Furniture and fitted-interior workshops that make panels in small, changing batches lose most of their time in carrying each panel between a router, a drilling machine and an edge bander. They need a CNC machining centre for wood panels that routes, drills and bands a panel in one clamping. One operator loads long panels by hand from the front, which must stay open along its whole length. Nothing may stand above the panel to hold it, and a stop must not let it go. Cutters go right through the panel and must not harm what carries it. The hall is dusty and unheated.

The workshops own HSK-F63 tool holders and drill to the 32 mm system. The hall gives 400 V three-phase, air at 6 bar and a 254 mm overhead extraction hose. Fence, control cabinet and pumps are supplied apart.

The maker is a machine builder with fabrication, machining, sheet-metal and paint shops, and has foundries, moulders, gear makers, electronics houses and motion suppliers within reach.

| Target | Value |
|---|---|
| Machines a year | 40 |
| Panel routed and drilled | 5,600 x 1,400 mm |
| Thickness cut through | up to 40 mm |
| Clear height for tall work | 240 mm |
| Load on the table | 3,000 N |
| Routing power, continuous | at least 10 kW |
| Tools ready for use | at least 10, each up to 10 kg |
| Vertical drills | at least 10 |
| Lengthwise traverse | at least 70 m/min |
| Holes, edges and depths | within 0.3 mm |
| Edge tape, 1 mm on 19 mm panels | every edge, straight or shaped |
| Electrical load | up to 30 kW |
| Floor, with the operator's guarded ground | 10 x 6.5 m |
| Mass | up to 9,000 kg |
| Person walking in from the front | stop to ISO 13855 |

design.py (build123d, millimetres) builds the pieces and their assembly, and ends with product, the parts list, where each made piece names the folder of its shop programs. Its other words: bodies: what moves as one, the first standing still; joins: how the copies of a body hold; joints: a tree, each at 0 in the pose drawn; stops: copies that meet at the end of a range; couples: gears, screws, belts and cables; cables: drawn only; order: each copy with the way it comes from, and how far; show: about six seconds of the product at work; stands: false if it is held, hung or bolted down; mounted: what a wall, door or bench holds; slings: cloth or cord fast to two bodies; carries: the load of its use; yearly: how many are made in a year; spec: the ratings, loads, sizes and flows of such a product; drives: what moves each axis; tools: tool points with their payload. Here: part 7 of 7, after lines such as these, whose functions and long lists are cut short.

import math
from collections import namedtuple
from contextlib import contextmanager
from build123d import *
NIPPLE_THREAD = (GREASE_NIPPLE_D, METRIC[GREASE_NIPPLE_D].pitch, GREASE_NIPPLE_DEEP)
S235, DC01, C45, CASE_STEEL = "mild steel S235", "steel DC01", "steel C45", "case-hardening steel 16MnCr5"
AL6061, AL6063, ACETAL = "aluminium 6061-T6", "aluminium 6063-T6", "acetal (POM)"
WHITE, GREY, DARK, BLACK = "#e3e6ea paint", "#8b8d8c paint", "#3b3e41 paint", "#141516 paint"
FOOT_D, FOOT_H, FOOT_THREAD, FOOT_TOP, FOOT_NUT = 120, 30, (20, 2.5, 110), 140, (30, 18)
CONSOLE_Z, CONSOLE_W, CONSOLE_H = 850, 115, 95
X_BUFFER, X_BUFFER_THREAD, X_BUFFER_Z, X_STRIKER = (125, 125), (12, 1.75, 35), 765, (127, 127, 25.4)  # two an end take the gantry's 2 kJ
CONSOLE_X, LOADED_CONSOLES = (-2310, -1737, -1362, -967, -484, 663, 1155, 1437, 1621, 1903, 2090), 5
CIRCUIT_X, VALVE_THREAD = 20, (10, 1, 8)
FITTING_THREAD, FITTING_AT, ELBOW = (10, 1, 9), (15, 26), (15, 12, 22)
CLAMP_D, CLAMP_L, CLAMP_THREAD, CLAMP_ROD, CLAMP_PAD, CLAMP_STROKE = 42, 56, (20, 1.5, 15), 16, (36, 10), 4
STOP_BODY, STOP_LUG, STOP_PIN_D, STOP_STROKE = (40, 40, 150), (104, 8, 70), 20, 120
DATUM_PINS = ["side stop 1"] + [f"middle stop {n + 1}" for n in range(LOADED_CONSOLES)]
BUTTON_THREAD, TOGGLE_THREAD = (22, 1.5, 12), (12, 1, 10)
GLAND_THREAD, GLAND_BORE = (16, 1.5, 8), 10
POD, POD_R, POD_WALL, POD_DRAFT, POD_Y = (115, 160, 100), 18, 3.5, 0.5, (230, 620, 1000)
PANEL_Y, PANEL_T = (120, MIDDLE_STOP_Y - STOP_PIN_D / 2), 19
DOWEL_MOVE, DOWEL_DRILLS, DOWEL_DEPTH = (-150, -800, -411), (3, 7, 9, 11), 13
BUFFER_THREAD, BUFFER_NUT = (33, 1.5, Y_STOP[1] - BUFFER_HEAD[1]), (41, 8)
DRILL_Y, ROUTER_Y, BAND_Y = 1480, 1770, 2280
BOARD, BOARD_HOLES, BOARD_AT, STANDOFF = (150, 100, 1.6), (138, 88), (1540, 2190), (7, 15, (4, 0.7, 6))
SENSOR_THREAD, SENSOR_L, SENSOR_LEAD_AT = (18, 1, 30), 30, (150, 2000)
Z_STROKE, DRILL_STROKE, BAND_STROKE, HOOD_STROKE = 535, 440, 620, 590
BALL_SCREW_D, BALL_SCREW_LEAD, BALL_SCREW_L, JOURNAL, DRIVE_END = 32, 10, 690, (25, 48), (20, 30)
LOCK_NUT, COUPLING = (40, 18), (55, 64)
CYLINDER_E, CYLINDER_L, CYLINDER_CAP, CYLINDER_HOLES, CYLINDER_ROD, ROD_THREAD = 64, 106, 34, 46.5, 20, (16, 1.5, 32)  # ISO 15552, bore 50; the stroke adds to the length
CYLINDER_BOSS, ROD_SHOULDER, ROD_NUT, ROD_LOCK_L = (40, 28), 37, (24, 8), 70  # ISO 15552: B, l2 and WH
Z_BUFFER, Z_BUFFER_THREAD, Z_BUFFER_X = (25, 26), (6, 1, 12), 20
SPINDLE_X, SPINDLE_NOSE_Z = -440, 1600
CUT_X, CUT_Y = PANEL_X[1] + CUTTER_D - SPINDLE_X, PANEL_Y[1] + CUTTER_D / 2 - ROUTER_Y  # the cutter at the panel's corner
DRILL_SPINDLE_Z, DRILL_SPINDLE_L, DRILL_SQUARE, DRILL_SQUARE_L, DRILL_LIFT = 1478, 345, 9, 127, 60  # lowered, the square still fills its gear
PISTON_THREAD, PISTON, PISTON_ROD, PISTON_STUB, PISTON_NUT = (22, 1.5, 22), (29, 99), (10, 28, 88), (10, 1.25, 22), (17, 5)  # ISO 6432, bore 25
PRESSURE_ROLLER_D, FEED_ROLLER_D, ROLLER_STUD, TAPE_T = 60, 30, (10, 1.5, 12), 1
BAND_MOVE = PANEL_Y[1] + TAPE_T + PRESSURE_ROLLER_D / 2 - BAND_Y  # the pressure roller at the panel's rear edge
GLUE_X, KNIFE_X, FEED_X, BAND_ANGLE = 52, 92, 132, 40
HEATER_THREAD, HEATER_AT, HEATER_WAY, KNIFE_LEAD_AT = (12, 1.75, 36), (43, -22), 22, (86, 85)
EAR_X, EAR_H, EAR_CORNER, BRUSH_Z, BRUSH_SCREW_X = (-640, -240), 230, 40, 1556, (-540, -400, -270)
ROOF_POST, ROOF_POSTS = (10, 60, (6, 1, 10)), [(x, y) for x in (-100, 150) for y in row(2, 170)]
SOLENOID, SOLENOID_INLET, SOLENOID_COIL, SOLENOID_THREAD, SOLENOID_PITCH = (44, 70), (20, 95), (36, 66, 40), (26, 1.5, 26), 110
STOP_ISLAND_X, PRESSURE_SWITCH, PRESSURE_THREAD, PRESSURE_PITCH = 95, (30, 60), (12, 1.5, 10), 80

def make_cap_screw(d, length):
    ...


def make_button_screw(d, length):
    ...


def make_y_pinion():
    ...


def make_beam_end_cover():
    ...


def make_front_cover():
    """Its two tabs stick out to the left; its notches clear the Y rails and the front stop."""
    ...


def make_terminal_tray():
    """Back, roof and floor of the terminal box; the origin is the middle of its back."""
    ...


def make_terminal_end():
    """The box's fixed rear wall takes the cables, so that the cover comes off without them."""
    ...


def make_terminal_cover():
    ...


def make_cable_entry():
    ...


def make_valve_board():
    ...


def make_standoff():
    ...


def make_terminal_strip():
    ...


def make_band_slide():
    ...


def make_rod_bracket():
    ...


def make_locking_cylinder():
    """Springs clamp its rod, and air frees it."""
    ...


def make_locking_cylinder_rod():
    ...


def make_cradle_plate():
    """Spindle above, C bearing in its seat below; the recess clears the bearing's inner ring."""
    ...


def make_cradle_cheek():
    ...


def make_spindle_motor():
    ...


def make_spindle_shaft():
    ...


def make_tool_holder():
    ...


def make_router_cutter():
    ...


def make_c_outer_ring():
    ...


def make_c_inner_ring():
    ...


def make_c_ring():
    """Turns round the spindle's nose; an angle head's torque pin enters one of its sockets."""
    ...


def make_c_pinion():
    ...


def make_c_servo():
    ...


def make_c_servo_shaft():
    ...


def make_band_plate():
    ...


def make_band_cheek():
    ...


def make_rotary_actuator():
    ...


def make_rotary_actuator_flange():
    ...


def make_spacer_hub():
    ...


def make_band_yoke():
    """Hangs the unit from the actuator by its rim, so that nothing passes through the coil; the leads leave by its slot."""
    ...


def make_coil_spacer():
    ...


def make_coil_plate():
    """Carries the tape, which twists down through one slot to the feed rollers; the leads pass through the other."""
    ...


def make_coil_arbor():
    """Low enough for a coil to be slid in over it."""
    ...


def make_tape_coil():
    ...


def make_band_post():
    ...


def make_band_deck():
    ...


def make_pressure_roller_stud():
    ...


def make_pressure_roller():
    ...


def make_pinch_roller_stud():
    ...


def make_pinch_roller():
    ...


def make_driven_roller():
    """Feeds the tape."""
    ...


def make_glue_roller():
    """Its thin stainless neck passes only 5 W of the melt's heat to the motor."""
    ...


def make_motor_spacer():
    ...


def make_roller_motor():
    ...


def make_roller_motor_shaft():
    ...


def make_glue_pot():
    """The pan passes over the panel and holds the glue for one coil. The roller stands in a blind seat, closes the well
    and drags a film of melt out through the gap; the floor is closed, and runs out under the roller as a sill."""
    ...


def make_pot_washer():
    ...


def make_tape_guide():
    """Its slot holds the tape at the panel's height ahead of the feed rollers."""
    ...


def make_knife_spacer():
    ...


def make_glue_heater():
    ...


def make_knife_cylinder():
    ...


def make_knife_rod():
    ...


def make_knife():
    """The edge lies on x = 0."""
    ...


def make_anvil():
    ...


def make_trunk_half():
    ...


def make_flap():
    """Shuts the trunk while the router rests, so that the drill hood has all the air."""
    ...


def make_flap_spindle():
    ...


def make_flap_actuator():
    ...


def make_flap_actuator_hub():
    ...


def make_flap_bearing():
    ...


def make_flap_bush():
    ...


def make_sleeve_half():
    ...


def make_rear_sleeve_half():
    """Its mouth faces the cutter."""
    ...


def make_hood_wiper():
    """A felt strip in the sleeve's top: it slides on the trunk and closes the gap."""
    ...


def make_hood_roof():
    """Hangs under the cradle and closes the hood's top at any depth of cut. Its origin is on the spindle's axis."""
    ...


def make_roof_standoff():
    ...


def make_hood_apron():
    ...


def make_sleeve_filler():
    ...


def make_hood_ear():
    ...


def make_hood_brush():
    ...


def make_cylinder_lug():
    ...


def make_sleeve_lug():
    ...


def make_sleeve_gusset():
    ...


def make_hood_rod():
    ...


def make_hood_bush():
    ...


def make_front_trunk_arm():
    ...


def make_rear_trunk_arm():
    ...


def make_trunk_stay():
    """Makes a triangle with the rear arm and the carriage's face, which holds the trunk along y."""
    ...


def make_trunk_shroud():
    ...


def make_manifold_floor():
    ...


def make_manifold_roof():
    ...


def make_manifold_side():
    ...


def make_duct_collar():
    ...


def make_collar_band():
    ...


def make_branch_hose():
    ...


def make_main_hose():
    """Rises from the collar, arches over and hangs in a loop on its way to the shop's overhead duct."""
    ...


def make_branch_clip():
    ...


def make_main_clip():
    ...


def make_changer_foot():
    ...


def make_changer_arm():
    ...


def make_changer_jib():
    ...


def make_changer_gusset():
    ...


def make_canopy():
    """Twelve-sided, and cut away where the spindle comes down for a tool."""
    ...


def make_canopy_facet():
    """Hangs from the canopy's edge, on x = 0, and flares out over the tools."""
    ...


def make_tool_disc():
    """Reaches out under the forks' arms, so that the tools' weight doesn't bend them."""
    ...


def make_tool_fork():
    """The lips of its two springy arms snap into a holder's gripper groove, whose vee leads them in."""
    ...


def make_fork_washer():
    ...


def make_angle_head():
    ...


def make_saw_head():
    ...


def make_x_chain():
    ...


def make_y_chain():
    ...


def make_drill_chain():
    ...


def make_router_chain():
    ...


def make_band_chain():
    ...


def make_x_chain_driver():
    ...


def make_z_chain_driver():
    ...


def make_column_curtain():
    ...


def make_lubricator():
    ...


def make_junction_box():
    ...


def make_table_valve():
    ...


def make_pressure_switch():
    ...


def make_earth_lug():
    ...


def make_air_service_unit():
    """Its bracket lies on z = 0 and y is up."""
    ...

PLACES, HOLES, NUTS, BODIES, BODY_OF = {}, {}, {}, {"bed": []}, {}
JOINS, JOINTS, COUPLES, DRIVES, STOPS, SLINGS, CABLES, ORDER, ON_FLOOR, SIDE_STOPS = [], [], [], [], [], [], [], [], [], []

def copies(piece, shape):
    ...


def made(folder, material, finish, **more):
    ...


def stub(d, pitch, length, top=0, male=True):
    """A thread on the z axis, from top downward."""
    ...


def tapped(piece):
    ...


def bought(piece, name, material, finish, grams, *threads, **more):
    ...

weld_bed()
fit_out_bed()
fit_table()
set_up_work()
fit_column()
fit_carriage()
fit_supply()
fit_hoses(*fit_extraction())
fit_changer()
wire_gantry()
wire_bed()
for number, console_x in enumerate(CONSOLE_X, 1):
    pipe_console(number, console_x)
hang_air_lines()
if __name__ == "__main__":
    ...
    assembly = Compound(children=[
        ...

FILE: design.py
        PLACES["Cradle plate"][0] * make_cradle_plate(),  # Cradle plate-1
        *copies("Cradle cheek", make_cradle_cheek()),  # Cradle cheek
        PLACES["C outer ring"][0] * make_c_outer_ring(),  # C outer ring-1
        PLACES["C inner ring"][0] * make_c_inner_ring(),  # C inner ring-1
        PLACES["C ring"][0] * make_c_ring(),  # C ring-1
        PLACES["C servo"][0] * make_c_servo(),  # C servo-1
        PLACES["C servo shaft"][0] * make_c_servo_shaft(),  # C servo shaft-1
        PLACES["C pinion"][0] * make_c_pinion(),  # C pinion-1
        PLACES["Spindle motor"][0] * make_spindle_motor(),  # Spindle motor-1
        PLACES["Spindle shaft"][0] * make_spindle_shaft(),  # Spindle shaft-1
        *copies("Roof standoff", make_roof_standoff()),  # Roof standoff
        PLACES["Hood roof"][0] * make_hood_roof(),  # Hood roof-1
        PLACES["Hood apron"][0] * make_hood_apron(),  # Hood apron-1
        *copies("Tool holder", make_tool_holder()),  # Tool holder
        *copies("Router cutter", make_router_cutter()),  # Router cutter
        PLACES["Rod bracket"][0] * make_rod_bracket(),  # Rod bracket-1
        PLACES["Locking cylinder"][0] * make_locking_cylinder(),  # Locking cylinder-1
        PLACES["Locking cylinder rod"][0] * make_locking_cylinder_rod(),  # Locking cylinder rod-1
        PLACES["Band slide"][0] * make_band_slide(),  # Band slide-1
        PLACES["Band plate"][0] * make_band_plate(),  # Band plate-1
        *copies("Band cheek", make_band_cheek()),  # Band cheek
        *copies("Rotary actuator", make_rotary_actuator()),  # Rotary actuator
        *copies("Rotary actuator flange", make_rotary_actuator_flange()),  # Rotary actuator flange
        PLACES["Band yoke"][0] * make_band_yoke(),  # Band yoke-1
        PLACES["Coil plate"][0] * make_coil_plate(),  # Coil plate-1
        PLACES["Coil arbor"][0] * make_coil_arbor(),  # Coil arbor-1
        PLACES["Tape coil"][0] * make_tape_coil(),  # Tape coil-1
        *copies("Coil spacer", make_coil_spacer()),  # Coil spacer
        *copies("Band post", make_band_post()),  # Band post
        PLACES["Band deck"][0] * make_band_deck(),  # Band deck-1
        PLACES["Pressure roller stud"][0] * make_pressure_roller_stud(),  # Pressure roller stud-1
        PLACES["Pressure roller"][0] * make_pressure_roller(),  # Pressure roller-1
        *copies("Pinch roller stud", make_pinch_roller_stud()),  # Pinch roller stud
        *copies("Pinch roller", make_pinch_roller()),  # Pinch roller
        *copies("Roller motor", make_roller_motor()),  # Roller motor
        *copies("Roller motor shaft", make_roller_motor_shaft()),  # Roller motor shaft
        PLACES["Driven roller"][0] * make_driven_roller(),  # Driven roller-1
        PLACES["Motor spacer"][0] * make_motor_spacer(),  # Motor spacer-1
        PLACES["Glue roller"][0] * make_glue_roller(),  # Glue roller-1
        PLACES["Tape guide"][0] * make_tape_guide(),  # Tape guide-1
        *copies("Pot washer", make_pot_washer()),  # Pot washer
        PLACES["Glue pot"][0] * make_glue_pot(),  # Glue pot-1
        PLACES["Glue heater"][0] * make_glue_heater(),  # Glue heater-1
        PLACES["Knife spacer"][0] * make_knife_spacer(),  # Knife spacer-1
        PLACES["Knife cylinder"][0] * make_knife_cylinder(),  # Knife cylinder-1
        PLACES["Knife rod"][0] * make_knife_rod(),  # Knife rod-1
        PLACES["Knife"][0] * make_knife(),  # Knife-1
        PLACES["Anvil"][0] * make_anvil(),  # Anvil-1
        PLACES["Terminal tray"][0] * make_terminal_tray(),  # Terminal tray-1
        PLACES["Terminal end"][0] * make_terminal_end(),  # Terminal end-1
        PLACES["Cable entry"][0] * make_cable_entry(),  # Cable entry-1
        *copies("Standoff", make_standoff()),  # Standoff
        PLACES["Valve board"][0] * make_valve_board(),  # Valve board-1
        PLACES["Terminal strip"][0] * make_terminal_strip(),  # Terminal strip-1
        PLACES["Terminal cover"][0] * make_terminal_cover(),  # Terminal cover-1
        PLACES["Y pinion"][0] * make_y_pinion(),  # Y pinion-1
        PLACES["Beam end cover"][0] * make_beam_end_cover(),  # Beam end cover-1
        PLACES["Front cover"][0] * make_front_cover(),  # Front cover-1
        PLACES["X chain driver"][0] * make_x_chain_driver(),  # X chain driver-1
        PLACES["X chain"][0] * make_x_chain(),  # X chain-1
        PLACES["Y chain"][0] * make_y_chain(),  # Y chain-1
        *copies("Z chain driver", make_z_chain_driver()),  # Z chain driver
        PLACES["Drill chain"][0] * make_drill_chain(),  # Drill chain-1
        PLACES["Router chain"][0] * make_router_chain(),  # Router chain-1
        PLACES["Band chain"][0] * make_band_chain(),  # Band chain-1
        PLACES["Column curtain"][0] * make_column_curtain(),  # Column curtain-1
        PLACES["Lubricator"][0] * make_lubricator(),  # Lubricator-1
        PLACES["Junction box"][0] * make_junction_box(),  # Junction box-1
        PLACES["Air service unit"][0] * make_air_service_unit(),  # Air service unit-1
        *copies("Table valve", make_table_valve()),  # Table valve
        *copies("Pressure switch", make_pressure_switch()),  # Pressure switch
        *copies("Earth lug", make_earth_lug()),  # Earth lug
        *copies("Trunk half", make_trunk_half()),  # Trunk half
        PLACES["Manifold floor"][0] * make_manifold_floor(),  # Manifold floor-1
        PLACES["Manifold roof"][0] * make_manifold_roof(),  # Manifold roof-1
        *copies("Manifold side", make_manifold_side()),  # Manifold side
        PLACES["Duct collar"][0] * make_duct_collar(),  # Duct collar-1
        *copies("Collar band", make_collar_band()),  # Collar band
        PLACES["Front trunk arm"][0] * make_front_trunk_arm(),  # Front trunk arm-1
        PLACES["Rear trunk arm"][0] * make_rear_trunk_arm(),  # Rear trunk arm-1
        PLACES["Trunk shroud"][0] * make_trunk_shroud(),  # Trunk shroud-1
        PLACES["Trunk stay"][0] * make_trunk_stay(),  # Trunk stay-1
        PLACES["Cylinder lug"][0] * make_cylinder_lug(),  # Cylinder lug-1
        PLACES["Flap bearing"][0] * make_flap_bearing(),  # Flap bearing-1
        PLACES["Flap bush"][0] * make_flap_bush(),  # Flap bush-1
        PLACES["Flap spindle"][0] * make_flap_spindle(),  # Flap spindle-1
        PLACES["Flap actuator"][0] * make_flap_actuator(),  # Flap actuator-1
        PLACES["Flap actuator hub"][0] * make_flap_actuator_hub(),  # Flap actuator hub-1
        PLACES["Flap"][0] * make_flap(),  # Flap-1
        PLACES["Sleeve lug"][0] * make_sleeve_lug(),  # Sleeve lug-1
        PLACES["Sleeve half"][0] * make_sleeve_half(),  # Sleeve half-1
        PLACES["Sleeve filler"][0] * make_sleeve_filler(),  # Sleeve filler-1
        PLACES["Rear sleeve half"][0] * make_rear_sleeve_half(),  # Rear sleeve half-1
        *copies("Hood ear", make_hood_ear()),  # Hood ear
        *copies("Sleeve gusset", make_sleeve_gusset()),  # Sleeve gusset
        PLACES["Hood wiper"][0] * make_hood_wiper(),  # Hood wiper-1
        PLACES["Hood brush"][0] * make_hood_brush(),  # Hood brush-1
        PLACES["Hood bush"][0] * make_hood_bush(),  # Hood bush-1
        PLACES["Hood rod"][0] * make_hood_rod(),  # Hood rod-1
        PLACES["Branch hose"][0] * make_branch_hose(),  # Branch hose-1
        PLACES["Branch clip"][0] * make_branch_clip(),  # Branch clip-1
        PLACES["Main hose"][0] * make_main_hose(),  # Main hose-1
        PLACES["Main clip"][0] * make_main_clip(),  # Main clip-1
        PLACES["Changer foot"][0] * make_changer_foot(),  # Changer foot-1
        PLACES["Changer arm"][0] * make_changer_arm(),  # Changer arm-1
        PLACES["Changer gusset"][0] * make_changer_gusset(),  # Changer gusset-1
        PLACES["Changer jib"][0] * make_changer_jib(),  # Changer jib-1
        PLACES["Canopy"][0] * make_canopy(),  # Canopy-1
        *copies("Canopy facet", make_canopy_facet()),  # Canopy facet
        PLACES["Tool disc"][0] * make_tool_disc(),  # Tool disc-1
        PLACES["Spacer hub"][0] * make_spacer_hub(),  # Spacer hub-1
        *copies("Tool fork", make_tool_fork()),  # Tool fork
        *copies("Fork washer", make_fork_washer()),  # Fork washer
        PLACES["Saw head"][0] * make_saw_head(),  # Saw head-1
        PLACES["Angle head"][0] * make_angle_head(),  # Angle head-1
        *copies("Button screw M4x8", make_button_screw(4, 8)),  # Button screw M4x8
        *copies("Button screw M4x12", make_button_screw(4, 12)),  # Button screw M4x12
        *copies("Button screw M5x8", make_button_screw(5, 8)),  # Button screw M5x8
        *copies("Button screw M5x12", make_button_screw(5, 12)),  # Button screw M5x12
        *copies("Button screw M6x8", make_button_screw(6, 8)),  # Button screw M6x8
        *copies("Button screw M6x12", make_button_screw(6, 12)),  # Button screw M6x12
        *copies("Button screw M6x16", make_button_screw(6, 16)),  # Button screw M6x16
        *copies("Cap screw M3x16", make_cap_screw(3, 16)),  # Cap screw M3x16
        *copies("Cap screw M4x8", make_cap_screw(4, 8)),  # Cap screw M4x8

        *copies("Cap screw M4x10", make_cap_screw(4, 10)),  # Cap screw M4x10
        *copies("Cap screw M4x12", make_cap_screw(4, 12)),  # Cap screw M4x12
        *copies("Cap screw M4x16", make_cap_screw(4, 16)),  # Cap screw M4x16
        *copies("Cap screw M4x50", make_cap_screw(4, 50)),  # Cap screw M4x50
        *copies("Cap screw M5x16", make_cap_screw(5, 16)),  # Cap screw M5x16
        *copies("Cap screw M6x16", make_cap_screw(6, 16)),  # Cap screw M6x16
        *copies("Cap screw M6x25", make_cap_screw(6, 25)),  # Cap screw M6x25
        *copies("Cap screw M6x30", make_cap_screw(6, 30)),  # Cap screw M6x30
        *copies("Cap screw M6x35", make_cap_screw(6, 35)),  # Cap screw M6x35
        *copies("Cap screw M6x40", make_cap_screw(6, 40)),  # Cap screw M6x40
        *copies("Cap screw M6x50", make_cap_screw(6, 50)),  # Cap screw M6x50
        *copies("Cap screw M8x16", make_cap_screw(8, 16)),  # Cap screw M8x16
        *copies("Cap screw M8x20", make_cap_screw(8, 20)),  # Cap screw M8x20
        *copies("Cap screw M8x25", make_cap_screw(8, 25)),  # Cap screw M8x25
        *copies("Cap screw M8x30", make_cap_screw(8, 30)),  # Cap screw M8x30
        *copies("Cap screw M8x35", make_cap_screw(8, 35)),  # Cap screw M8x35
        *copies("Cap screw M8x45", make_cap_screw(8, 45)),  # Cap screw M8x45
        *copies("Cap screw M8x50", make_cap_screw(8, 50)),  # Cap screw M8x50
        *copies("Cap screw M8x60", make_cap_screw(8, 60)),  # Cap screw M8x60
        *copies("Cap screw M8x80", make_cap_screw(8, 80)),  # Cap screw M8x80
        *copies("Cap screw M8x90", make_cap_screw(8, 90)),  # Cap screw M8x90
        *copies("Cap screw M8x110", make_cap_screw(8, 110)),  # Cap screw M8x110
        *copies("Cap screw M10x25", make_cap_screw(10, 25)),  # Cap screw M10x25
        *copies("Cap screw M10x30", make_cap_screw(10, 30)),  # Cap screw M10x30
        *copies("Cap screw M10x35", make_cap_screw(10, 35)),  # Cap screw M10x35
        *copies("Cap screw M10x60", make_cap_screw(10, 60)),  # Cap screw M10x60
        *copies("Cap screw M12x30", make_cap_screw(12, 30)),  # Cap screw M12x30
        *copies("Cap screw M12x35", make_cap_screw(12, 35)),  # Cap screw M12x35
        *copies("Cap screw M12x40", make_cap_screw(12, 40)),  # Cap screw M12x40
        *copies("Cap screw M12x60", make_cap_screw(12, 60)),  # Cap screw M12x60
    ])

product = {
    "name": "Cantilever CNC machining centre for wood panels",
    "yearly": 40,
    "pieces": {
        "Girder": made("girder", S235, WHITE),
        "Cross tube": made("cross_tube", S235, WHITE),
        "Table rib": made("table_rib", S235, WHITE),
        "Sill": made("sill", S235, WHITE),
        "Table beam": made("table_beam", S235, WHITE),
        "Table pad": made("table_pad", S235, WHITE),
        "Table beam cap": made("table_beam_cap", S235, WHITE),
        "Rub strip": made("rub_strip", S235, WHITE),
        "X rail pad": made("x_rail_pad", S235, WHITE),
        "X rack pad": made("x_rack_pad", S235, WHITE),
        "Buffer pad": made("buffer_pad", S235, WHITE),
        "Foot plate": made("foot_plate", S235, WHITE),
        "Stop box": made("stop_box", S235, WHITE),
        "Junction pad": made("junction_pad", S235, WHITE),
        "Tray bearer": made("tray_bearer", S235, WHITE),
        "X chain tray": made("x_chain_tray", DC01, WHITE),
        "Levelling foot": bought("Levelling foot", "levelling foot M20 x 110, steel base 120, 3000 kg", "steel", "blackened steel", 2300, stub(*FOOT_THREAD, FOOT_TOP)),
        "Foot nut": {"bought": "ISO4032 M20"},
        "X rail": bought("X rail", "profile rail and carriage 45, long, 7980 in matched lengths, 94 kN", "bearing steel", "ground steel", 83000),
        "X rack": bought("X rack", "hardened and ground rack, module 3, 29 x 29, 6786 in matched lengths", "steel C45", "blackened steel", 39500),
        "Console shaft": bought("Console shaft", "supported round shaft 25 with open tandem ball bushes, 6400 long", "bearing steel", "ground steel", 33000),
        "Chip tray": made("chip_tray", DC01, WHITE),
        "Skirt": made("skirt", DC01, WHITE),
        "Feed skirt": made("feed_skirt", DC01, WHITE),
        "Hose trough": made("hose_trough", DC01, BLACK),
        "Feed trough": made("feed_trough", DC01, BLACK),
        "Press nut": bought("Press nut", "press-in nut M4 with knurled shank, for 1.9 sheet", "steel", "zinc steel", 1),
        "Distributor": bought("Distributor", "distributor block for two vacuum and two air circuits, 48 push-in ports, with 12 sensor sockets", "aluminium", "blackened steel", 1600),
        "Side post": made("side_post", S235, WHITE),
        "Side stop rail": made("side_stop_rail", AL6063, "#b9ab98 anodised aluminium"),
        "Stop cylinder": bought("Stop cylinder", "stop pin air cylinder 25 x 120, spring return, 290 N, with pin-down sensor", "aluminium", "aluminium", 620),
        "Stop pin": bought("Stop pin", "stop pin air cylinder 25 x 120, spring return, 290 N, with pin-down sensor", "steel", "ground steel", 350),
        "Console": made("console", AL6063, "#b9ab98 anodised aluminium"),
        "Console shoe": made("console_shoe", AL6061, "aluminium"),
        "Ball bush": bought("Ball bush", "supported round shaft 25 with open tandem ball bushes, 6400 long", "aluminium", "aluminium", 1100),
        "Clamp cylinder": bought("Clamp cylinder", "spring-applied air clamp cylinder 32 x 4 with friction pad, 480 N", "aluminium", "aluminium", 230, stub(*CLAMP_THREAD)),
        "Clamp plunger": bought("Clamp plunger", "spring-applied air clamp cylinder 32 x 4 with friction pad, 480 N", "rubber", "black rubber", 30),
        "Port valve": bought("Port valve", "screw-in vacuum check valve with ball and screen, M10 x 1, pre-coated with sealing thread lock", "brass", "brass", 4, stub(*VALVE_THREAD)),
        "Console port cap": made("console_port_cap", AL6061, "aluminium"),
        "Hose fitting": bought("Hose fitting", "banjo elbow M10 x 1 for hose 8", "brass", "nickel", 26, stub(*FITTING_THREAD)),
        "Console nose": made("console_nose", "aluminium A356", WHITE),
        "Valve button": bought("Valve button", "3/2 push-button air valve, 22 mm", "PA6", "black plastic", 20, stub(*BUTTON_THREAD)),
        "Stop pin valve": bought("Stop pin valve", "5/3 miniature air selector valve with detent, M12", "brass", "blackened steel", 25, stub(*TOGGLE_THREAD)),
        "Console cap": made("console_cap", AL6061, "aluminium"),
        "Air coupler": bought("Air coupler", "quick coupler NW 7.2, bulkhead M22 x 1.5", "brass", "chrome", 110, stub(*BUTTON_THREAD)),
        "End guard": made("end_guard", DC01, DARK),
        "Emergency stop": bought("Emergency stop", "emergency stop button 22 mm, 60 mm head, twist release, 2 NC", "PA6", "#e0401f plastic", 160, stub(*BUTTON_THREAD)),
        "Start button": bought("Start button", "push button 22 mm, green, 1 NO", "PA6", "#1f7a52 plastic", 25, stub(*BUTTON_THREAD)),
        "Cable gland": bought("Cable gland", "cable gland M16 x 1.5 with strain relief, for 5 to 10", "PA6", "grey plastic", 8, stub(*GLAND_THREAD)),
        "Stop box lid": made("stop_box_lid", S235, WHITE),
        "Signal lamp": bought("Signal lamp", "signal lamp 24 V 2 W, dome 56", "PC", "#9a9da3 plastic", 130, stub(*BUTTON_THREAD)),
        "Pod": made("pod", "PA6-GF30", "#23272b plastic"),
        "Pod gasket": made("pod_gasket", "rubber NBR", "black rubber"),
        "Pod seal": made("pod_seal", "foam", "black rubber"),
        "Panel": bought("Panel", "melamine-faced MDF 19 mm", "MDF", "#a59a92 paint", 31000, prop=True),
        "Mat edging": bought("Mat edging", "aluminium edging for safety mats, 1500 and 2500 long", "aluminium", "#c2ab84 paint", 1900),
        "Safety mat": bought("Safety mat", "safety contact mat 1500 x 2500, two channels, 24 V", "rubber", "#56524e rubber", 59000),
        "Foot switch": bought("Foot switch", "foot switch, momentary, 10 A 250 V, 150 x 215, guard", "aluminium", "#c02c22 paint", 1400),
        "Foot switch pedal": bought("Foot switch pedal", "foot switch, momentary, 10 A 250 V, 150 x 215, guard", "ABS", "black plastic", 200),
        "Hose coupling": bought("Hose coupling", "quick coupling NW 7.2, socket and plug with hose nuts", "brass", "brass", 190),
        "Saddle": made("saddle", S235, WHITE),
        "Column web": made("column_web", S235, WHITE),
        "Column left wall": made("column_left_wall", S235, WHITE),
        "Saddle gusset": made("saddle_gusset", S235, WHITE),
        "X striker": made("x_striker", S235, WHITE),
        "Column shoulder": made("column_shoulder", S235, WHITE),
        "Column cheek": made("column_cheek", S235, WHITE),
        "Beam": made("beam", S235, WHITE),
        "Beam cap": made("beam_cap", S235, WHITE),
        "Y rail pad": made("y_rail_pad", S235, WHITE),
        "Y rack pad": made("y_rack_pad", S235, WHITE),
        "Y chain tray": made("y_chain_tray", DC01, WHITE),
        "X block": bought("X block", "profile rail and carriage 45, long, 7980 in matched lengths, 94 kN", "bearing steel", "ground steel", 3600),
        "Y rail": bought("Y rail", "profile rail and carriage 35, standard, 3040 long, 49.5 kN", "bearing steel", "ground steel", 19200),
        "Y rack": bought("Y rack", "hardened and ground rack, module 2, 24 x 24, 3016 in matched lengths", "steel C45", "blackened steel", 12300),
        "X pinion guard": made("x_pinion_guard", DC01, GREY),
        "Gearbox": bought("Gearbox", "planetary gearbox 120, 10:1, 300 N m peak", "steel", "blackened steel", 7000),
        "Gearbox input": bought("Gearbox input", "planetary gearbox 120, 10:1, 300 N m peak", "steel", "bright steel", 700),
        "Gearbox output": bought("Gearbox output", "planetary gearbox 120, 10:1, 300 N m peak", "steel", "bright steel", 2000),
        "Pinion key": bought("Pinion key", "parallel key DIN 6885 A 10 x 8 x 40", "steel C45", "bright steel", 24),
        "X pinion": made("x_pinion", CASE_STEEL, "ground steel"),
        "End washer": made("end_washer", C45, "blackened steel"),
        "X servo": bought("X servo", "AC servo motor 400 V 4.5 kW, 14 N m, absolute encoder, spring brake", "steel", "#1d1f21 paint", 20500),
        "X servo rotor": bought("X servo rotor", "AC servo motor 400 V 4.5 kW, 14 N m, absolute encoder, spring brake", "steel", "bright steel", 730),
        "Buffer post": made("buffer_post", S235, WHITE),
        "X buffer": bought("X buffer", "cellular polyurethane buffer 125 x 125, stud M12, 1.5 kJ at 1.3 m/s", "foam", "#c8b070 rubber", 1000, stub(*X_BUFFER_THREAD)),
        "Buffer": bought("Buffer", "hydraulic emergency shock absorber M33 x 1.5 with lock nut, stroke 30, 650 J", "steel", "blackened steel", 700, stub(*BUFFER_THREAD)),
        "Y stop": made("y_stop", S235, "zinc steel"),
        "Carriage back": made("carriage_back", S235, GREY),
        "Carriage shelf": made("carriage_shelf", S235, GREY),
        "Carriage rib": made("carriage_rib", S235, GREY),
        "Carriage side": made("carriage_side", S235, GREY),
        "Carriage face": made("carriage_face", S235, DARK),
        "Carriage deck": made("carriage_deck", S235, DARK),
        "Deck gusset": made("deck_gusset", S235, GREY),
        "Y striker": made("y_striker", S235, GREY),
        "Chain arm": made("chain_arm", S235, GREY),
        "Y pinion guard": made("y_pinion_guard", DC01, GREY),
        "Y block": bought("Y block", "profile rail and carriage 35, standard, 3040 long, 49.5 kN", "bearing steel", "ground steel", 1450),
        "Reference switch": bought("Reference switch", "inductive switch M18, range 5, 24 V, NC, M12 plug", "brass", "nickel", 60, stub(*SENSOR_THREAD)),
        "Lantern": made("lantern", AL6061, "aluminium"),
        "Thrust outer ring": bought("Thrust outer ring", "double-row axial angular contact bearing 25 x 75 x 28, flanged, sealed", "bearing steel", "ground steel", 540),
        "Thrust inner ring": bought("Thrust inner ring", "double-row axial angular contact bearing 25 x 75 x 28, flanged, sealed", "bearing steel", "ground steel", 190),
        "Ball screw": bought("Ball screw", "ball screw and nut 32 x 10, thread 690 long, 47.1 kN", "bearing steel", "bright steel", 4400, stub(JOURNAL[0], 1.5, LOCK_NUT[1] + 2, JOURNAL[1])),
        "Ball nut": bought("Ball nut", "ball screw and nut 32 x 10, thread 690 long, 47.1 kN", "bearing steel", "grey steel", 935),
        "Lock nut": bought("Lock nut", "precision lock nut M25 x 1.5", "steel", "blackened steel", 100, stub(JOURNAL[0], 1.5, LOCK_NUT[1], LOCK_NUT[1], male=False)),
        "Coupling": bought("Coupling", "metal bellows coupling 55 x 64, bores 20 and 24, clamping hubs, 30 N m", "aluminium", "aluminium", 300),
        "Servo": bought("Servo", "AC servo motor 400 V 2 kW, 6.4 N m, absolute encoder, spring brake", "steel", "#1d1f21 paint", 11000),
        "Servo rotor": bought("Servo rotor", "AC servo motor 400 V 2 kW, 6.4 N m, absolute encoder, spring brake", "steel", "bright steel", 590),
        "Z buffer": bought("Z buffer", "rubber buffer 25 x 26, stud M6", "rubber", "black rubber", 20, stub(*Z_BUFFER_THREAD)),
        "Nut bracket": made("nut_bracket", AL6061, "aluminium", threads=tapped("Nut bracket")),
        "Air cylinder": bought("Air cylinder", "ISO air cylinder 50 x 590, end cushions, two end sensors, 1178 N at 6 bar", "aluminium", "aluminium", 3400),
        "Air cylinder rod": bought("Air cylinder rod", "ISO air cylinder 50 x 590, end cushions, two end sensors, 1178 N at 6 bar", "steel C45", "chrome", 1850, stub(*ROD_THREAD, -ROD_SHOULDER)),
        "Rod nut": {"bought": "ISO4035 M16x1.5"},
        "Z stop": made("z_stop", S235, "zinc steel"),
        "Locking cylinder": bought("Locking cylinder", "ISO air cylinder 50 x 620 with spring rod brake, check and throttle valves, end cushions, two end sensors, 1178 N at 6 bar", "aluminium", "aluminium", 4400),
        "Locking cylinder rod": bought("Locking cylinder rod", "ISO air cylinder 50 x 620 with spring rod brake, check and throttle valves, end cushions, two end sensors, 1178 N at 6 bar", "steel C45", "chrome", 2020,
                                       stub(*ROD_THREAD, -ROD_SHOULDER)),
        "Z rail": bought("Z rail", "profile rail and carriage 25, standard, 1140 long, 26.5 kN", "bearing steel", "ground steel", 3660),
        "Router slide": made("router_slide", AL6061, "aluminium"),
        "Z block": bought("Z block", "profile rail and carriage 25, standard, 1140 long, 26.5 kN", "bearing steel", "ground steel", 510),
        "Cradle plate": made("cradle_plate", AL6061, "aluminium"),
        "Cradle cheek": made("cradle_cheek", AL6061, "aluminium"),
        "C outer ring": bought("C outer ring", "crossed-roller slewing ring 90 x 210 x 25, sealed", "bearing steel", "ground steel", 3000),
        "C inner ring": bought("C inner ring", "crossed-roller slewing ring 90 x 210 x 25, sealed", "bearing steel", "ground steel", 1900),
        "C ring": made("c_ring", "alloy steel 42CrMo4", "blackened steel"),
        "C servo": bought("C servo", "AC servo gear motor 400 V 0.5 kW, 32:1, 40 N m, absolute encoder", "steel", "#1d1f21 paint", 4800),
        "C servo shaft": bought("C servo shaft", "AC servo gear motor 400 V 0.5 kW, 32:1, 40 N m, absolute encoder", "steel", "bright steel", 210),
        "C pinion": made("c_pinion", "alloy steel 42CrMo4", "blackened steel"),
        "Set screw": {"bought": "ISO4026 M4x5"},
        "Spindle motor": bought("Spindle motor", "electro-spindle motor 380 V 12/15 kW, 24000 rpm, HSK-F63, water cooled, drawbar switches", "aluminium", "aluminium", 21000),
        "Spindle shaft": bought("Spindle shaft", "electro-spindle motor 380 V 12/15 kW, 24000 rpm, HSK-F63, water cooled, drawbar switches", "steel", "ground steel", 7500),
        "Roof standoff": bought("Roof standoff", "hexagon standoff M6 x 60, male and female", "steel", "zinc steel", 40, stub(*ROOF_POST[2])),
        "Hood roof": made("hood_roof", DC01, DARK),
        "Hood apron": bought("Hood apron", "PVC strip apron on an aluminium clamp rail", "PVC", "#b9a79c plastic", 190),
        "Tool holder": bought("Tool holder", "collet chuck HSK-F63, ER40", "steel", "blackened steel", 1150),
        "Router cutter": bought("Router cutter", "carbide router cutter 20 x 110, two flutes", "steel", "ground steel", 230),
        "Drill slide": made("drill_slide", AL6061, "aluminium"),
        "Gear case": made("gear_case", AL6061, "aluminium"),
        "Drill cheek": made("drill_cheek", AL6061, "aluminium"),
        "Guide plate": made("guide_plate", AL6061, "aluminium"),
        "Dowel 8x80": {"bought": "ISO2338 8x80"},
        "Dowel 8x30": {"bought": "ISO2338 8x30"},
        "Drill gusset": made("drill_gusset", AL6061, "#2b2d30 anodised aluminium"),
        "Needle bearing": bought("Needle bearing", "drawn cup needle bearing HK1816, 18 x 24 x 16, sealed", "bearing steel", "ground steel", 18),
        "Drill gear": made("drill_gear", CASE_STEEL, "ground steel"),
        "Gear bearing outer": {"bought": "BEARING 6803"},
        "Gear bearing inner": {"bought": "BEARING 6803"},
        "Idler gear": made("idler_gear", CASE_STEEL, "ground steel"),
        "Gear lid": made("gear_lid", AL6061, "aluminium"),
        "Drill motor": bought("Drill motor", "IEC induction motor 90 B14, 1.5 kW, 2850 rpm, 400 V", "aluminium", "#5b666e paint", 12500),
        "Drill motor shaft": bought("Drill motor shaft", "IEC induction motor 90 B14, 1.5 kW, 2850 rpm, 400 V", "steel", "bright steel", 900),
        "Driver gear": made("driver_gear", CASE_STEEL, "ground steel"),
        "Piston block": made("piston_block", AL6061, "aluminium"),
        "Piston post": made("piston_post", C45, "blackened steel"),
        "Grease nipple": bought("Grease nipple", "grease nipple M6, DIN 71412 A, straight", "zinc steel", "zinc steel", 3.1, stub(*NIPPLE_THREAD)),
        "Thrust cup": made("thrust_cup", C45, "blackened steel"),
        "Cup bearing outer": {"bought": "BEARING 608"},
        "Cup bearing inner": {"bought": "BEARING 608"},
        "Circlip": bought("Circlip", "bore circlip DIN 472 22 x 1, groove 23 x 1.1", "spring steel", "blackened steel", 1, flexible=True),
        "Drill spindle": made("drill_spindle", CASE_STEEL, "ground steel"),
        "Drill bit": bought("Drill bit", "carbide dowel drill 8 x 70, shank 10 with flat", "steel", "blackened steel", 28),
        "Drill cylinder": bought("Drill cylinder", "ISO 6432 air cylinder 25 x 60 with return spring, 270 N at 6 bar", "stainless steel", "blackened steel", 290, stub(*PISTON_THREAD)),
        "Drill cylinder rod": bought("Drill cylinder rod", "ISO 6432 air cylinder 25 x 60 with return spring, 270 N at 6 bar", "stainless steel", "stainless steel", 110, stub(*PISTON_STUB, -PISTON_ROD[1])),
        "Valve cover": made("valve_cover", S235, WHITE),
        "Valve island": bought("Valve island", "valve island, twelve 5/2 solenoid valves 24 V 1 W, multi-pin plug", "aluminium", "dark grey paint", 1100),
        "Drill hood front": made("drill_hood_front", DC01, WHITE),
        "Drill hood end": made("drill_hood_end", DC01, WHITE),
        "Drill hood side": made("drill_hood_side", DC01, WHITE),
        "Drill hood roof": made("drill_hood_roof", DC01, WHITE),
        "Hose spigot": made("hose_spigot", S235, WHITE),
        "Drill curtain": bought("Drill curtain", "PVC strip skirt on an aluminium clamp rail", "PVC", "#b9a79c plastic", 800),
        "Rod bracket": made("rod_bracket", AL6061, "aluminium", threads=tapped("Rod bracket")),
        "Band slide": made("band_slide", AL6061, "aluminium"),
        "Band plate": made("band_plate", AL6061, "aluminium"),
        "Band cheek": made("band_cheek", AL6061, "aluminium"),
        "Rotary actuator": bought("Rotary actuator", "hollow-shaft servo actuator 400 V 0.4 kW, strain wave 100:1, 100 N m, absolute encoder", "steel", "#1d1f21 paint", 5500),
        "Rotary actuator flange": bought("Rotary actuator flange", "hollow-shaft servo actuator 400 V 0.4 kW, strain wave 100:1, 100 N m, absolute encoder", "steel", "bright steel", 2000),
        "Coil plate": made("coil_plate", AL6061, "aluminium"),
        "Band yoke": made("band_yoke", AL6061, "aluminium"),
        "Coil arbor": made("coil_arbor", AL6061, "aluminium"),
        "Coil spacer": made("coil_spacer", AL6061, "aluminium"),
        "Band post": made("band_post", AL6061, "aluminium"),
        "Tape coil": bought("Tape coil", "ABS edge tape 1 x 23, coil of 55 m", "ABS", "#a08b6c plastic", 1350),
        "Spacer hub": made("spacer_hub", AL6061, "aluminium"),
        "Band deck": made("band_deck", AL6061, "aluminium"),
        "Pressure roller stud": bought("Pressure roller stud", "silicone-covered pressure roller 60 x 62 on ball bearings, stud M10", "steel", "bright steel", 108, stub(*ROLLER_STUD)),
        "Pressure roller": bought("Pressure roller", "silicone-covered pressure roller 60 x 62 on ball bearings, stud M10", "aluminium", "#8a5a36 rubber", 400),
        "Pinch roller stud": bought("Pinch roller stud", "silicone-covered pinch roller 30 x 62 on needle bearings, stud M10", "steel", "bright steel", 108, stub(*ROLLER_STUD)),
        "Pinch roller": bought("Pinch roller", "silicone-covered pinch roller 30 x 62 on needle bearings, stud M10", "aluminium", "#8a5a36 rubber", 80),
        "Roller motor": bought("Roller motor", "planetary gear motor 42, 24 V 60 W, 210 rpm, 2.5 N m, encoder", "steel", "blackened steel", 750),
        "Roller motor shaft": bought("Roller motor shaft", "planetary gear motor 42, 24 V 60 W, 210 rpm, 2.5 N m, encoder", "steel", "bright steel", 37),
        "Driven roller": made("driven_roller", C45, "bright steel"),
        "Glue roller": made("glue_roller", "stainless steel 304", "stainless steel"),
        "Motor spacer": made("motor_spacer", AL6061, "aluminium"),
        "Tape guide": made("tape_guide", "stainless steel 304", "stainless steel"),
        "Pot washer": bought("Pot washer", "mica insulating washer 6.6 x 22 x 6, to 500 C", "mica", "#b9b4a6 plastic", 5),
        "Glue pot": made("glue_pot", AL6061, "aluminium"),
        "Glue heater": bought("Glue heater", "screw-in cartridge heater 230 V 300 W with thermocouple, thermostat and thermal fuse", "stainless steel", "stainless steel", 35, stub(*HEATER_THREAD)),
        "Knife spacer": made("knife_spacer", AL6061, "aluminium"),
        "Knife cylinder": bought("Knife cylinder", "flat air cylinder 50 x 8, square rod, return spring, 1100 N at 6 bar", "aluminium", "aluminium", 480),
        "Knife rod": bought("Knife rod", "flat air cylinder 50 x 8, square rod, return spring, 1100 N at 6 bar", "steel", "bright steel", 90),
        "Knife": made("knife", "tool steel O1", "ground steel"),
        "Anvil": made("anvil", "brass C360", "brass"),
        "Terminal tray": made("terminal_tray", DC01, WHITE),
        "Terminal end": made("terminal_end", S235, WHITE),
        "Cable entry": bought("Cable entry", "cable entry frame 70 x 150 with strain relief", "PA6", "black plastic", 110),
        "Standoff": bought("Standoff", "hexagon standoff M4 x 15, male and female", "brass", "nickel", 5, stub(*STANDOFF[2])),
        "Valve board": made("valve_board", "FR4", "green"),
        "Terminal strip": bought("Terminal strip", "plug-in terminal strip on DIN rail, 60 poles, 500 V 41 A", "PA6", "grey plastic", 950),
        "Terminal cover": made("terminal_cover", DC01, WHITE),
        "Y pinion": made("y_pinion", CASE_STEEL, "ground steel"),
        "Beam end cover": made("beam_end_cover", DC01, WHITE),
        "Front cover": made("front_cover", DC01, WHITE),
        "X chain driver": made("x_chain_driver", S235, GREY),
        "X chain": bought("X chain", "energy chain 180 x 90, radius 280", "PA6", "#2a2927 plastic", 9000, flexible=True),
        "Y chain": bought("Y chain", "energy chain 180 x 90, radius 350", "PA6", "#2a2927 plastic", 5500, flexible=True),
        "Z chain driver": made("z_chain_driver", DC01, DARK),
        "Drill chain": bought("Drill chain", "energy chain 80 x 52, radius 146, 17 links", "PA6", "#3a3d44 plastic", 950, flexible=True),
        "Router chain": bought("Router chain", "energy chain 80 x 52, radius 146, 20 links", "PA6", "#3a3d44 plastic", 1100, flexible=True),
        "Band chain": bought("Band chain", "energy chain 80 x 52, radius 146, 21 links", "PA6", "#3a3d44 plastic", 1180, flexible=True),
        "Column curtain": bought("Column curtain", "PVC chip curtain on an aluminium clamp rail", "PVC", "#9c7a34 plastic", 760),
        "Lubricator": bought("Lubricator", "central lubrication pump 24 V 30 W, 1.5 litres", "PA6", "#8a6a3c plastic", 2600),
        "Junction box": bought("Junction box", "connector box with heavy-duty sockets, bulkhead unions and earth stud", "steel", "#8b8d8c paint", 14000),
        "Air service unit": bought("Air service unit", "air filter and regulator with shut-off valve, G1/2, 6 bar", "aluminium", "aluminium", 700),
        "Table valve": bought("Table valve", "3/2 bistable solenoid valve 24 V 12 W, vacuum to 8 bar, M26 x 1.5", "brass", "brass", 750, stub(*SOLENOID_THREAD)),
        "Pressure switch": bought("Pressure switch", "pressure and vacuum switch, -1 to 10 bar, 24 V, M12 x 1.5", "stainless steel", "stainless steel", 160, stub(*PRESSURE_THREAD)),
        "Earth lug": bought("Earth lug", "ring cable lug M6, 16 mm2, with toothed washer", "copper", "nickel", 6),
        "Trunk half": made("trunk_half", DC01, WHITE),
        "Manifold floor": made("manifold_floor", DC01, WHITE),
        "Manifold roof": made("manifold_roof", DC01, WHITE),
        "Manifold side": made("manifold_side", DC01, WHITE),
        "Duct collar": made("duct_collar", "galvanised steel DX51D", "zinc steel"),
        "Collar band": made("collar_band", "galvanised steel DX51D", "zinc steel"),
        "Front trunk arm": made("front_trunk_arm", DC01, WHITE),
        "Rear trunk arm": made("rear_trunk_arm", DC01, WHITE),
        "Trunk stay": made("trunk_stay", DC01, WHITE),
        "Trunk shroud": made("trunk_shroud", DC01, WHITE),
        "Cylinder lug": made("cylinder_lug", S235, WHITE),
        "Flap bearing": bought("Flap bearing", "flanged damper bearing with bush for square bar", "nylon PA6", "black plastic", 20),
        "Flap bush": bought("Flap bush", "flanged damper bearing with bush for square bar", "nylon PA6", "black plastic", 6),
        "Flap spindle": made("flap_spindle", S235, "zinc steel"),
        "Flap actuator": bought("Flap actuator", "pneumatic quarter-turn actuator with spring return, square socket, 5 N m", "aluminium", "dark grey paint", 260),
        "Flap actuator hub": bought("Flap actuator hub", "pneumatic quarter-turn actuator with spring return, square socket, 5 N m", "steel", "bright steel", 140),
        "Flap": made("flap", "galvanised steel DX51D", "zinc steel"),
        "Sleeve half": made("sleeve_half", DC01, WHITE),
        "Rear sleeve half": made("rear_sleeve_half", DC01, WHITE),
        "Hood wiper": bought("Hood wiper", "self-adhesive wool felt strip 3 x 25, 1040 long", "felt", "grey felt", 28),
        "Sleeve filler": made("sleeve_filler", S235, WHITE),
        "Hood ear": made("hood_ear", DC01, WHITE),
        "Sleeve lug": made("sleeve_lug", S235, WHITE, threads=tapped("Sleeve lug")),
        "Sleeve gusset": made("sleeve_gusset", S235, WHITE),
        "Hood brush": bought("Hood brush", "strip brush 54 long in an aluminium holder, bent to a U", "PA6", "black plastic", 600),
        "Hood bush": bought("Hood bush", "hardened shaft 25 x 750, M12 in both ends, with flanged tandem ball bush LMF25L", "bearing steel", "ground steel", 540),
        "Hood rod": bought("Hood rod", "hardened shaft 25 x 750, M12 in both ends, with flanged tandem ball bush LMF25L", "bearing steel", "ground steel", 2840),
        "Branch hose": bought("Branch hose", "wire-wound polyurethane extraction hose 140 with cuffs, one with its clip, stretches 2:1", "TPU", "#c9a355 plastic", 970, flexible=True),
        "Branch clip": bought("Branch clip", "worm-drive hose clip 130 to 150", "stainless steel", "stainless steel", 70, flexible=True),
        "Main hose": bought("Main hose", "wire-wound polyurethane extraction hose 254", "TPU", "#d2b26c plastic", 2300, flexible=True),
        "Main clip": bought("Main clip", "worm-drive hose clip 250 to 270", "stainless steel", "stainless steel", 115, flexible=True),
        "Changer foot": made("changer_foot", S235, GREY),
        "Changer arm": made("changer_arm", S235, GREY),
        "Changer gusset": made("changer_gusset", S235, DARK),
        "Changer jib": made("changer_jib", S235, GREY),
        "Canopy": made("canopy", S235, GREY),
        "Canopy facet": made("canopy_facet", DC01, "#9a9188 paint"),
        "Tool disc": made("tool_disc", AL6061, "aluminium"),
        "Tool fork": made("tool_fork", ACETAL, "black plastic"),
        "Fork washer": {"bought": "ISO7089 M6"},
        "Saw head": bought("Saw head", "sawing angle head HSK-F63 with a 190 blade", "aluminium", "blackened steel", 4800),
        "Angle head": bought("Angle head", "four-way drilling angle head HSK-F63", "aluminium", "#1c5fa8 paint", 4200),
        "Button screw M4x8": {"bought": "ISO7380 M4x8"},
        "Button screw M4x12": {"bought": "ISO7380 M4x12"},
        "Button screw M5x8": {"bought": "ISO7380 M5x8"},
        "Button screw M5x12": {"bought": "ISO7380 M5x12"},
        "Button screw M6x8": {"bought": "ISO7380 M6x8"},
        "Button screw M6x12": {"bought": "ISO7380 M6x12"},
        "Button screw M6x16": {"bought": "ISO7380 M6x16"},
        "Cap screw M3x16": {"bought": "ISO4762 M3x16"},
        "Cap screw M4x8": {"bought": "ISO4762 M4x8"},
        "Cap screw M4x10": {"bought": "ISO4762 M4x10"},
        "Cap screw M4x12": {"bought": "ISO4762 M4x12"},
        "Cap screw M4x16": {"bought": "ISO4762 M4x16"},
        "Cap screw M4x50": {"bought": "ISO4762 M4x50"},
        "Cap screw M5x16": {"bought": "ISO4762 M5x16"},
        "Cap screw M6x16": {"bought": "ISO4762 M6x16"},
        "Cap screw M6x25": {"bought": "ISO4762 M6x25"},
        "Cap screw M6x30": {"bought": "ISO4762 M6x30"},
        "Cap screw M6x35": {"bought": "ISO4762 M6x35"},
        "Cap screw M6x40": {"bought": "ISO4762 M6x40"},
        "Cap screw M6x50": {"bought": "ISO4762 M6x50"},
        "Cap screw M8x16": {"bought": "ISO4762 M8x16"},
        "Cap screw M8x20": {"bought": "ISO4762 M8x20"},
        "Cap screw M8x25": {"bought": "ISO4762 M8x25"},
        "Cap screw M8x30": {"bought": "ISO4762 M8x30"},
        "Cap screw M8x35": {"bought": "ISO4762 M8x35"},
        "Cap screw M8x45": {"bought": "ISO4762 M8x45"},
        "Cap screw M8x50": {"bought": "ISO4762 M8x50"},
        "Cap screw M8x60": {"bought": "ISO4762 M8x60"},
        "Cap screw M8x80": {"bought": "ISO4762 M8x80"},
        "Cap screw M8x90": {"bought": "ISO4762 M8x90"},
        "Cap screw M8x110": {"bought": "ISO4762 M8x110"},
        "Cap screw M10x25": {"bought": "ISO4762 M10x25"},
        "Cap screw M10x30": {"bought": "ISO4762 M10x30"},
        "Cap screw M10x35": {"bought": "ISO4762 M10x35"},
        "Cap screw M10x60": {"bought": "ISO4762 M10x60"},
        "Cap screw M12x30": {"bought": "ISO4762 M12x30"},
        "Cap screw M12x35": {"bought": "ISO4762 M12x35"},
        "Cap screw M12x40": {"bought": "ISO4762 M12x40"},
        "Cap screw M12x60": {"bought": "ISO4762 M12x60"},
    },
    "bodies": BODIES,
    "joins": JOINS,
    "joints": JOINTS,
    "couples": COUPLES,
    "drives": DRIVES,
    "stops": STOPS,
    "slings": SLINGS,
    # Controller, drives and contactors stand in a cabinet of their own at the bed's right-hand end; its cables plug into the junction box on the rear girder.
    # Rails, fused in the cabinet: 400 V three-phase, 63 A, from the mains, with a breaker for each drive; 230 V, 4 A, for the glue heater; 24 V DC, 20 A,
    #   from the cabinet's power supply, with a 4 A electronic fuse on each branch (valve board, each roller motor, each brake, table valves, lubricator)
    #   and 1 A on the sensors. Earth: the junction box is bolted to the bed, and a 16 mm2 wire each runs from its stud to column and carriage.
    #   Air at 6 bar; two vacuum circuits behind the pump's tank and check valve; cooling water, feed and return. The drives guard their motors against overload.
    # X servo: 18/36 A drive. Y, Z and drill Z servos: 9/18 A drives. All four have a 24 V spring brake on the drive's brake output. C servo, band swivel
    #   and tool disc: 3/6 A drives. One hybrid cable each (4 x 2.5 mm2, brake pair, encoder pair) runs through the energy chains.
    # Spindle: 45 A inverter, 4 x 10 mm2 with pairs for thermistor and drawbar switches, and two water hoses. Inverter and drives have braking resistors.
    # Drill motor: contactor, 4 A motor breaker and DC injection brake, 4 x 1.5 mm2, by way of the terminal strip.
    # The head's two valve islands: the valve board's transistor outputs. Feed and glue roller motors: DC drives limited to 4 A. Y reference switch and the end
    #   sensors of balance, hood and lift cylinders (the balancers' are the Z limit switches): controller inputs. All by the control cable (25 x 1 mm2)
    #   and the terminal strip. Glue heater: solid-state relay and a cable of its own, 3 x 1 mm2.
    # Band lift: one valve lifts and lowers it, a second frees the rod lock. The controller frees it only with air present and Y clear of the tool changer,
    #   and lets Y go back only when the upper end sensor reports.
    # Lubricator, both table valves and the stop pins' valve island: relay outputs, own leads. The table valves keep their state without power, so no stop
    #   lets the panel go. Foot switches, start button and lamp: controller inputs and an output. Pin-down sensors, both vacuum switches (-0.6 bar) and
    #   the air switch (5 bar): controller inputs; a cycle starts only with all of them made, and the loss of one stops the machine.
    # Mats, the emergency stop and the one on the cabinet's desk: two channels each to the safety relay, for a stop of category 1 (EN 60204-1). The drives
    #   brake at peak torque (X from full speed in 0.5 s and 0.33 m); after 0.55 s the relay cuts their torque and the brakes fall, as they do at once
    #   without power. Spindle and drill motor are braked to a stand within 3 s under their lowered hoods; then their contactors drop.
    # Cutters and racks lie open; the mats guard the front, and the fence that guards the other sides is left out
    "cables": CABLES,
    "order": ORDER,
    "tools": [{"on": "Spindle shaft-1", "at": (SPINDLE_X, ROUTER_Y, SPINDLE_NOSE_Z), "payload_kg": 10}],
    "carries": [{"on": [f"Console-{n + 1}" for n in range(LOADED_CONSOLES)], "newtons": 3000}],
    "stands": False,  # the machine stands on its feet by its weight; only the mats and their edging are fixed to the floor
    "mounted": ON_FLOOR,
    "spec": {"grams": 8_000_000, "volts": 400, "watts": 30_000, "hot": {"Glue heater-1": 200}},
    "show": [
        {"move": dict.fromkeys(DATUM_PINS, STOP_STROKE), "seconds": 0.5},  # the panel lies against its stops
        {"move": {**dict.fromkeys(DATUM_PINS, 0), "x": DOWEL_MOVE[0], "y": DOWEL_MOVE[1], "drilling": 720}, "seconds": 0.9},  # a row of dowel holes
        {"move": {"drill z": DOWEL_MOVE[2], "drilling": 1440, **{f"drill {n}": -DRILL_LIFT for n in DOWEL_DRILLS}}, "seconds": 0.7},
        {"move": {"drill z": 0, "drilling": 2160, **{f"drill {n}": 0 for n in DOWEL_DRILLS}}, "seconds": 0.6},
        {"move": {"x": CUT_X, "y": CUT_Y, "c": 90, "spindle": 720}, "seconds": 0.5},  # along the panel's rear edge
        {"move": {"z": -510, "hood": CONSOLE_Z + POD[2] + PANEL_T - BRUSH_Z, "flap": 90, "spindle": 2160}, "seconds": 0.9},
        {"move": {"x": -1900, "c": -90, "spindle": 5040, "tool disc": 90}, "seconds": 1.7},
        {"move": {"z": 0, "hood": 0, "flap": 0, "spindle": 5760}, "seconds": 0.8},
        {"move": {"y": BAND_MOVE, "band swivel": BAND_ANGLE, "c": 0}, "seconds": 0.7},  # tape on the routed edge
        {"move": {"band lift": -BAND_STROKE}, "seconds": 1.3},
        {"move": {"x": -1600, "feed roller": -1140, "glue roller": 1140, "pinch roller": 1140, "counter roller": -1140, "pressure roller": -570}, "seconds": 1},
        {"move": {"band lift": 0}, "seconds": 1.3},
        {"move": {"x": 0, "y": 0, "band swivel": 0, "tool disc": 0}, "seconds": 1.3},
    ],
}
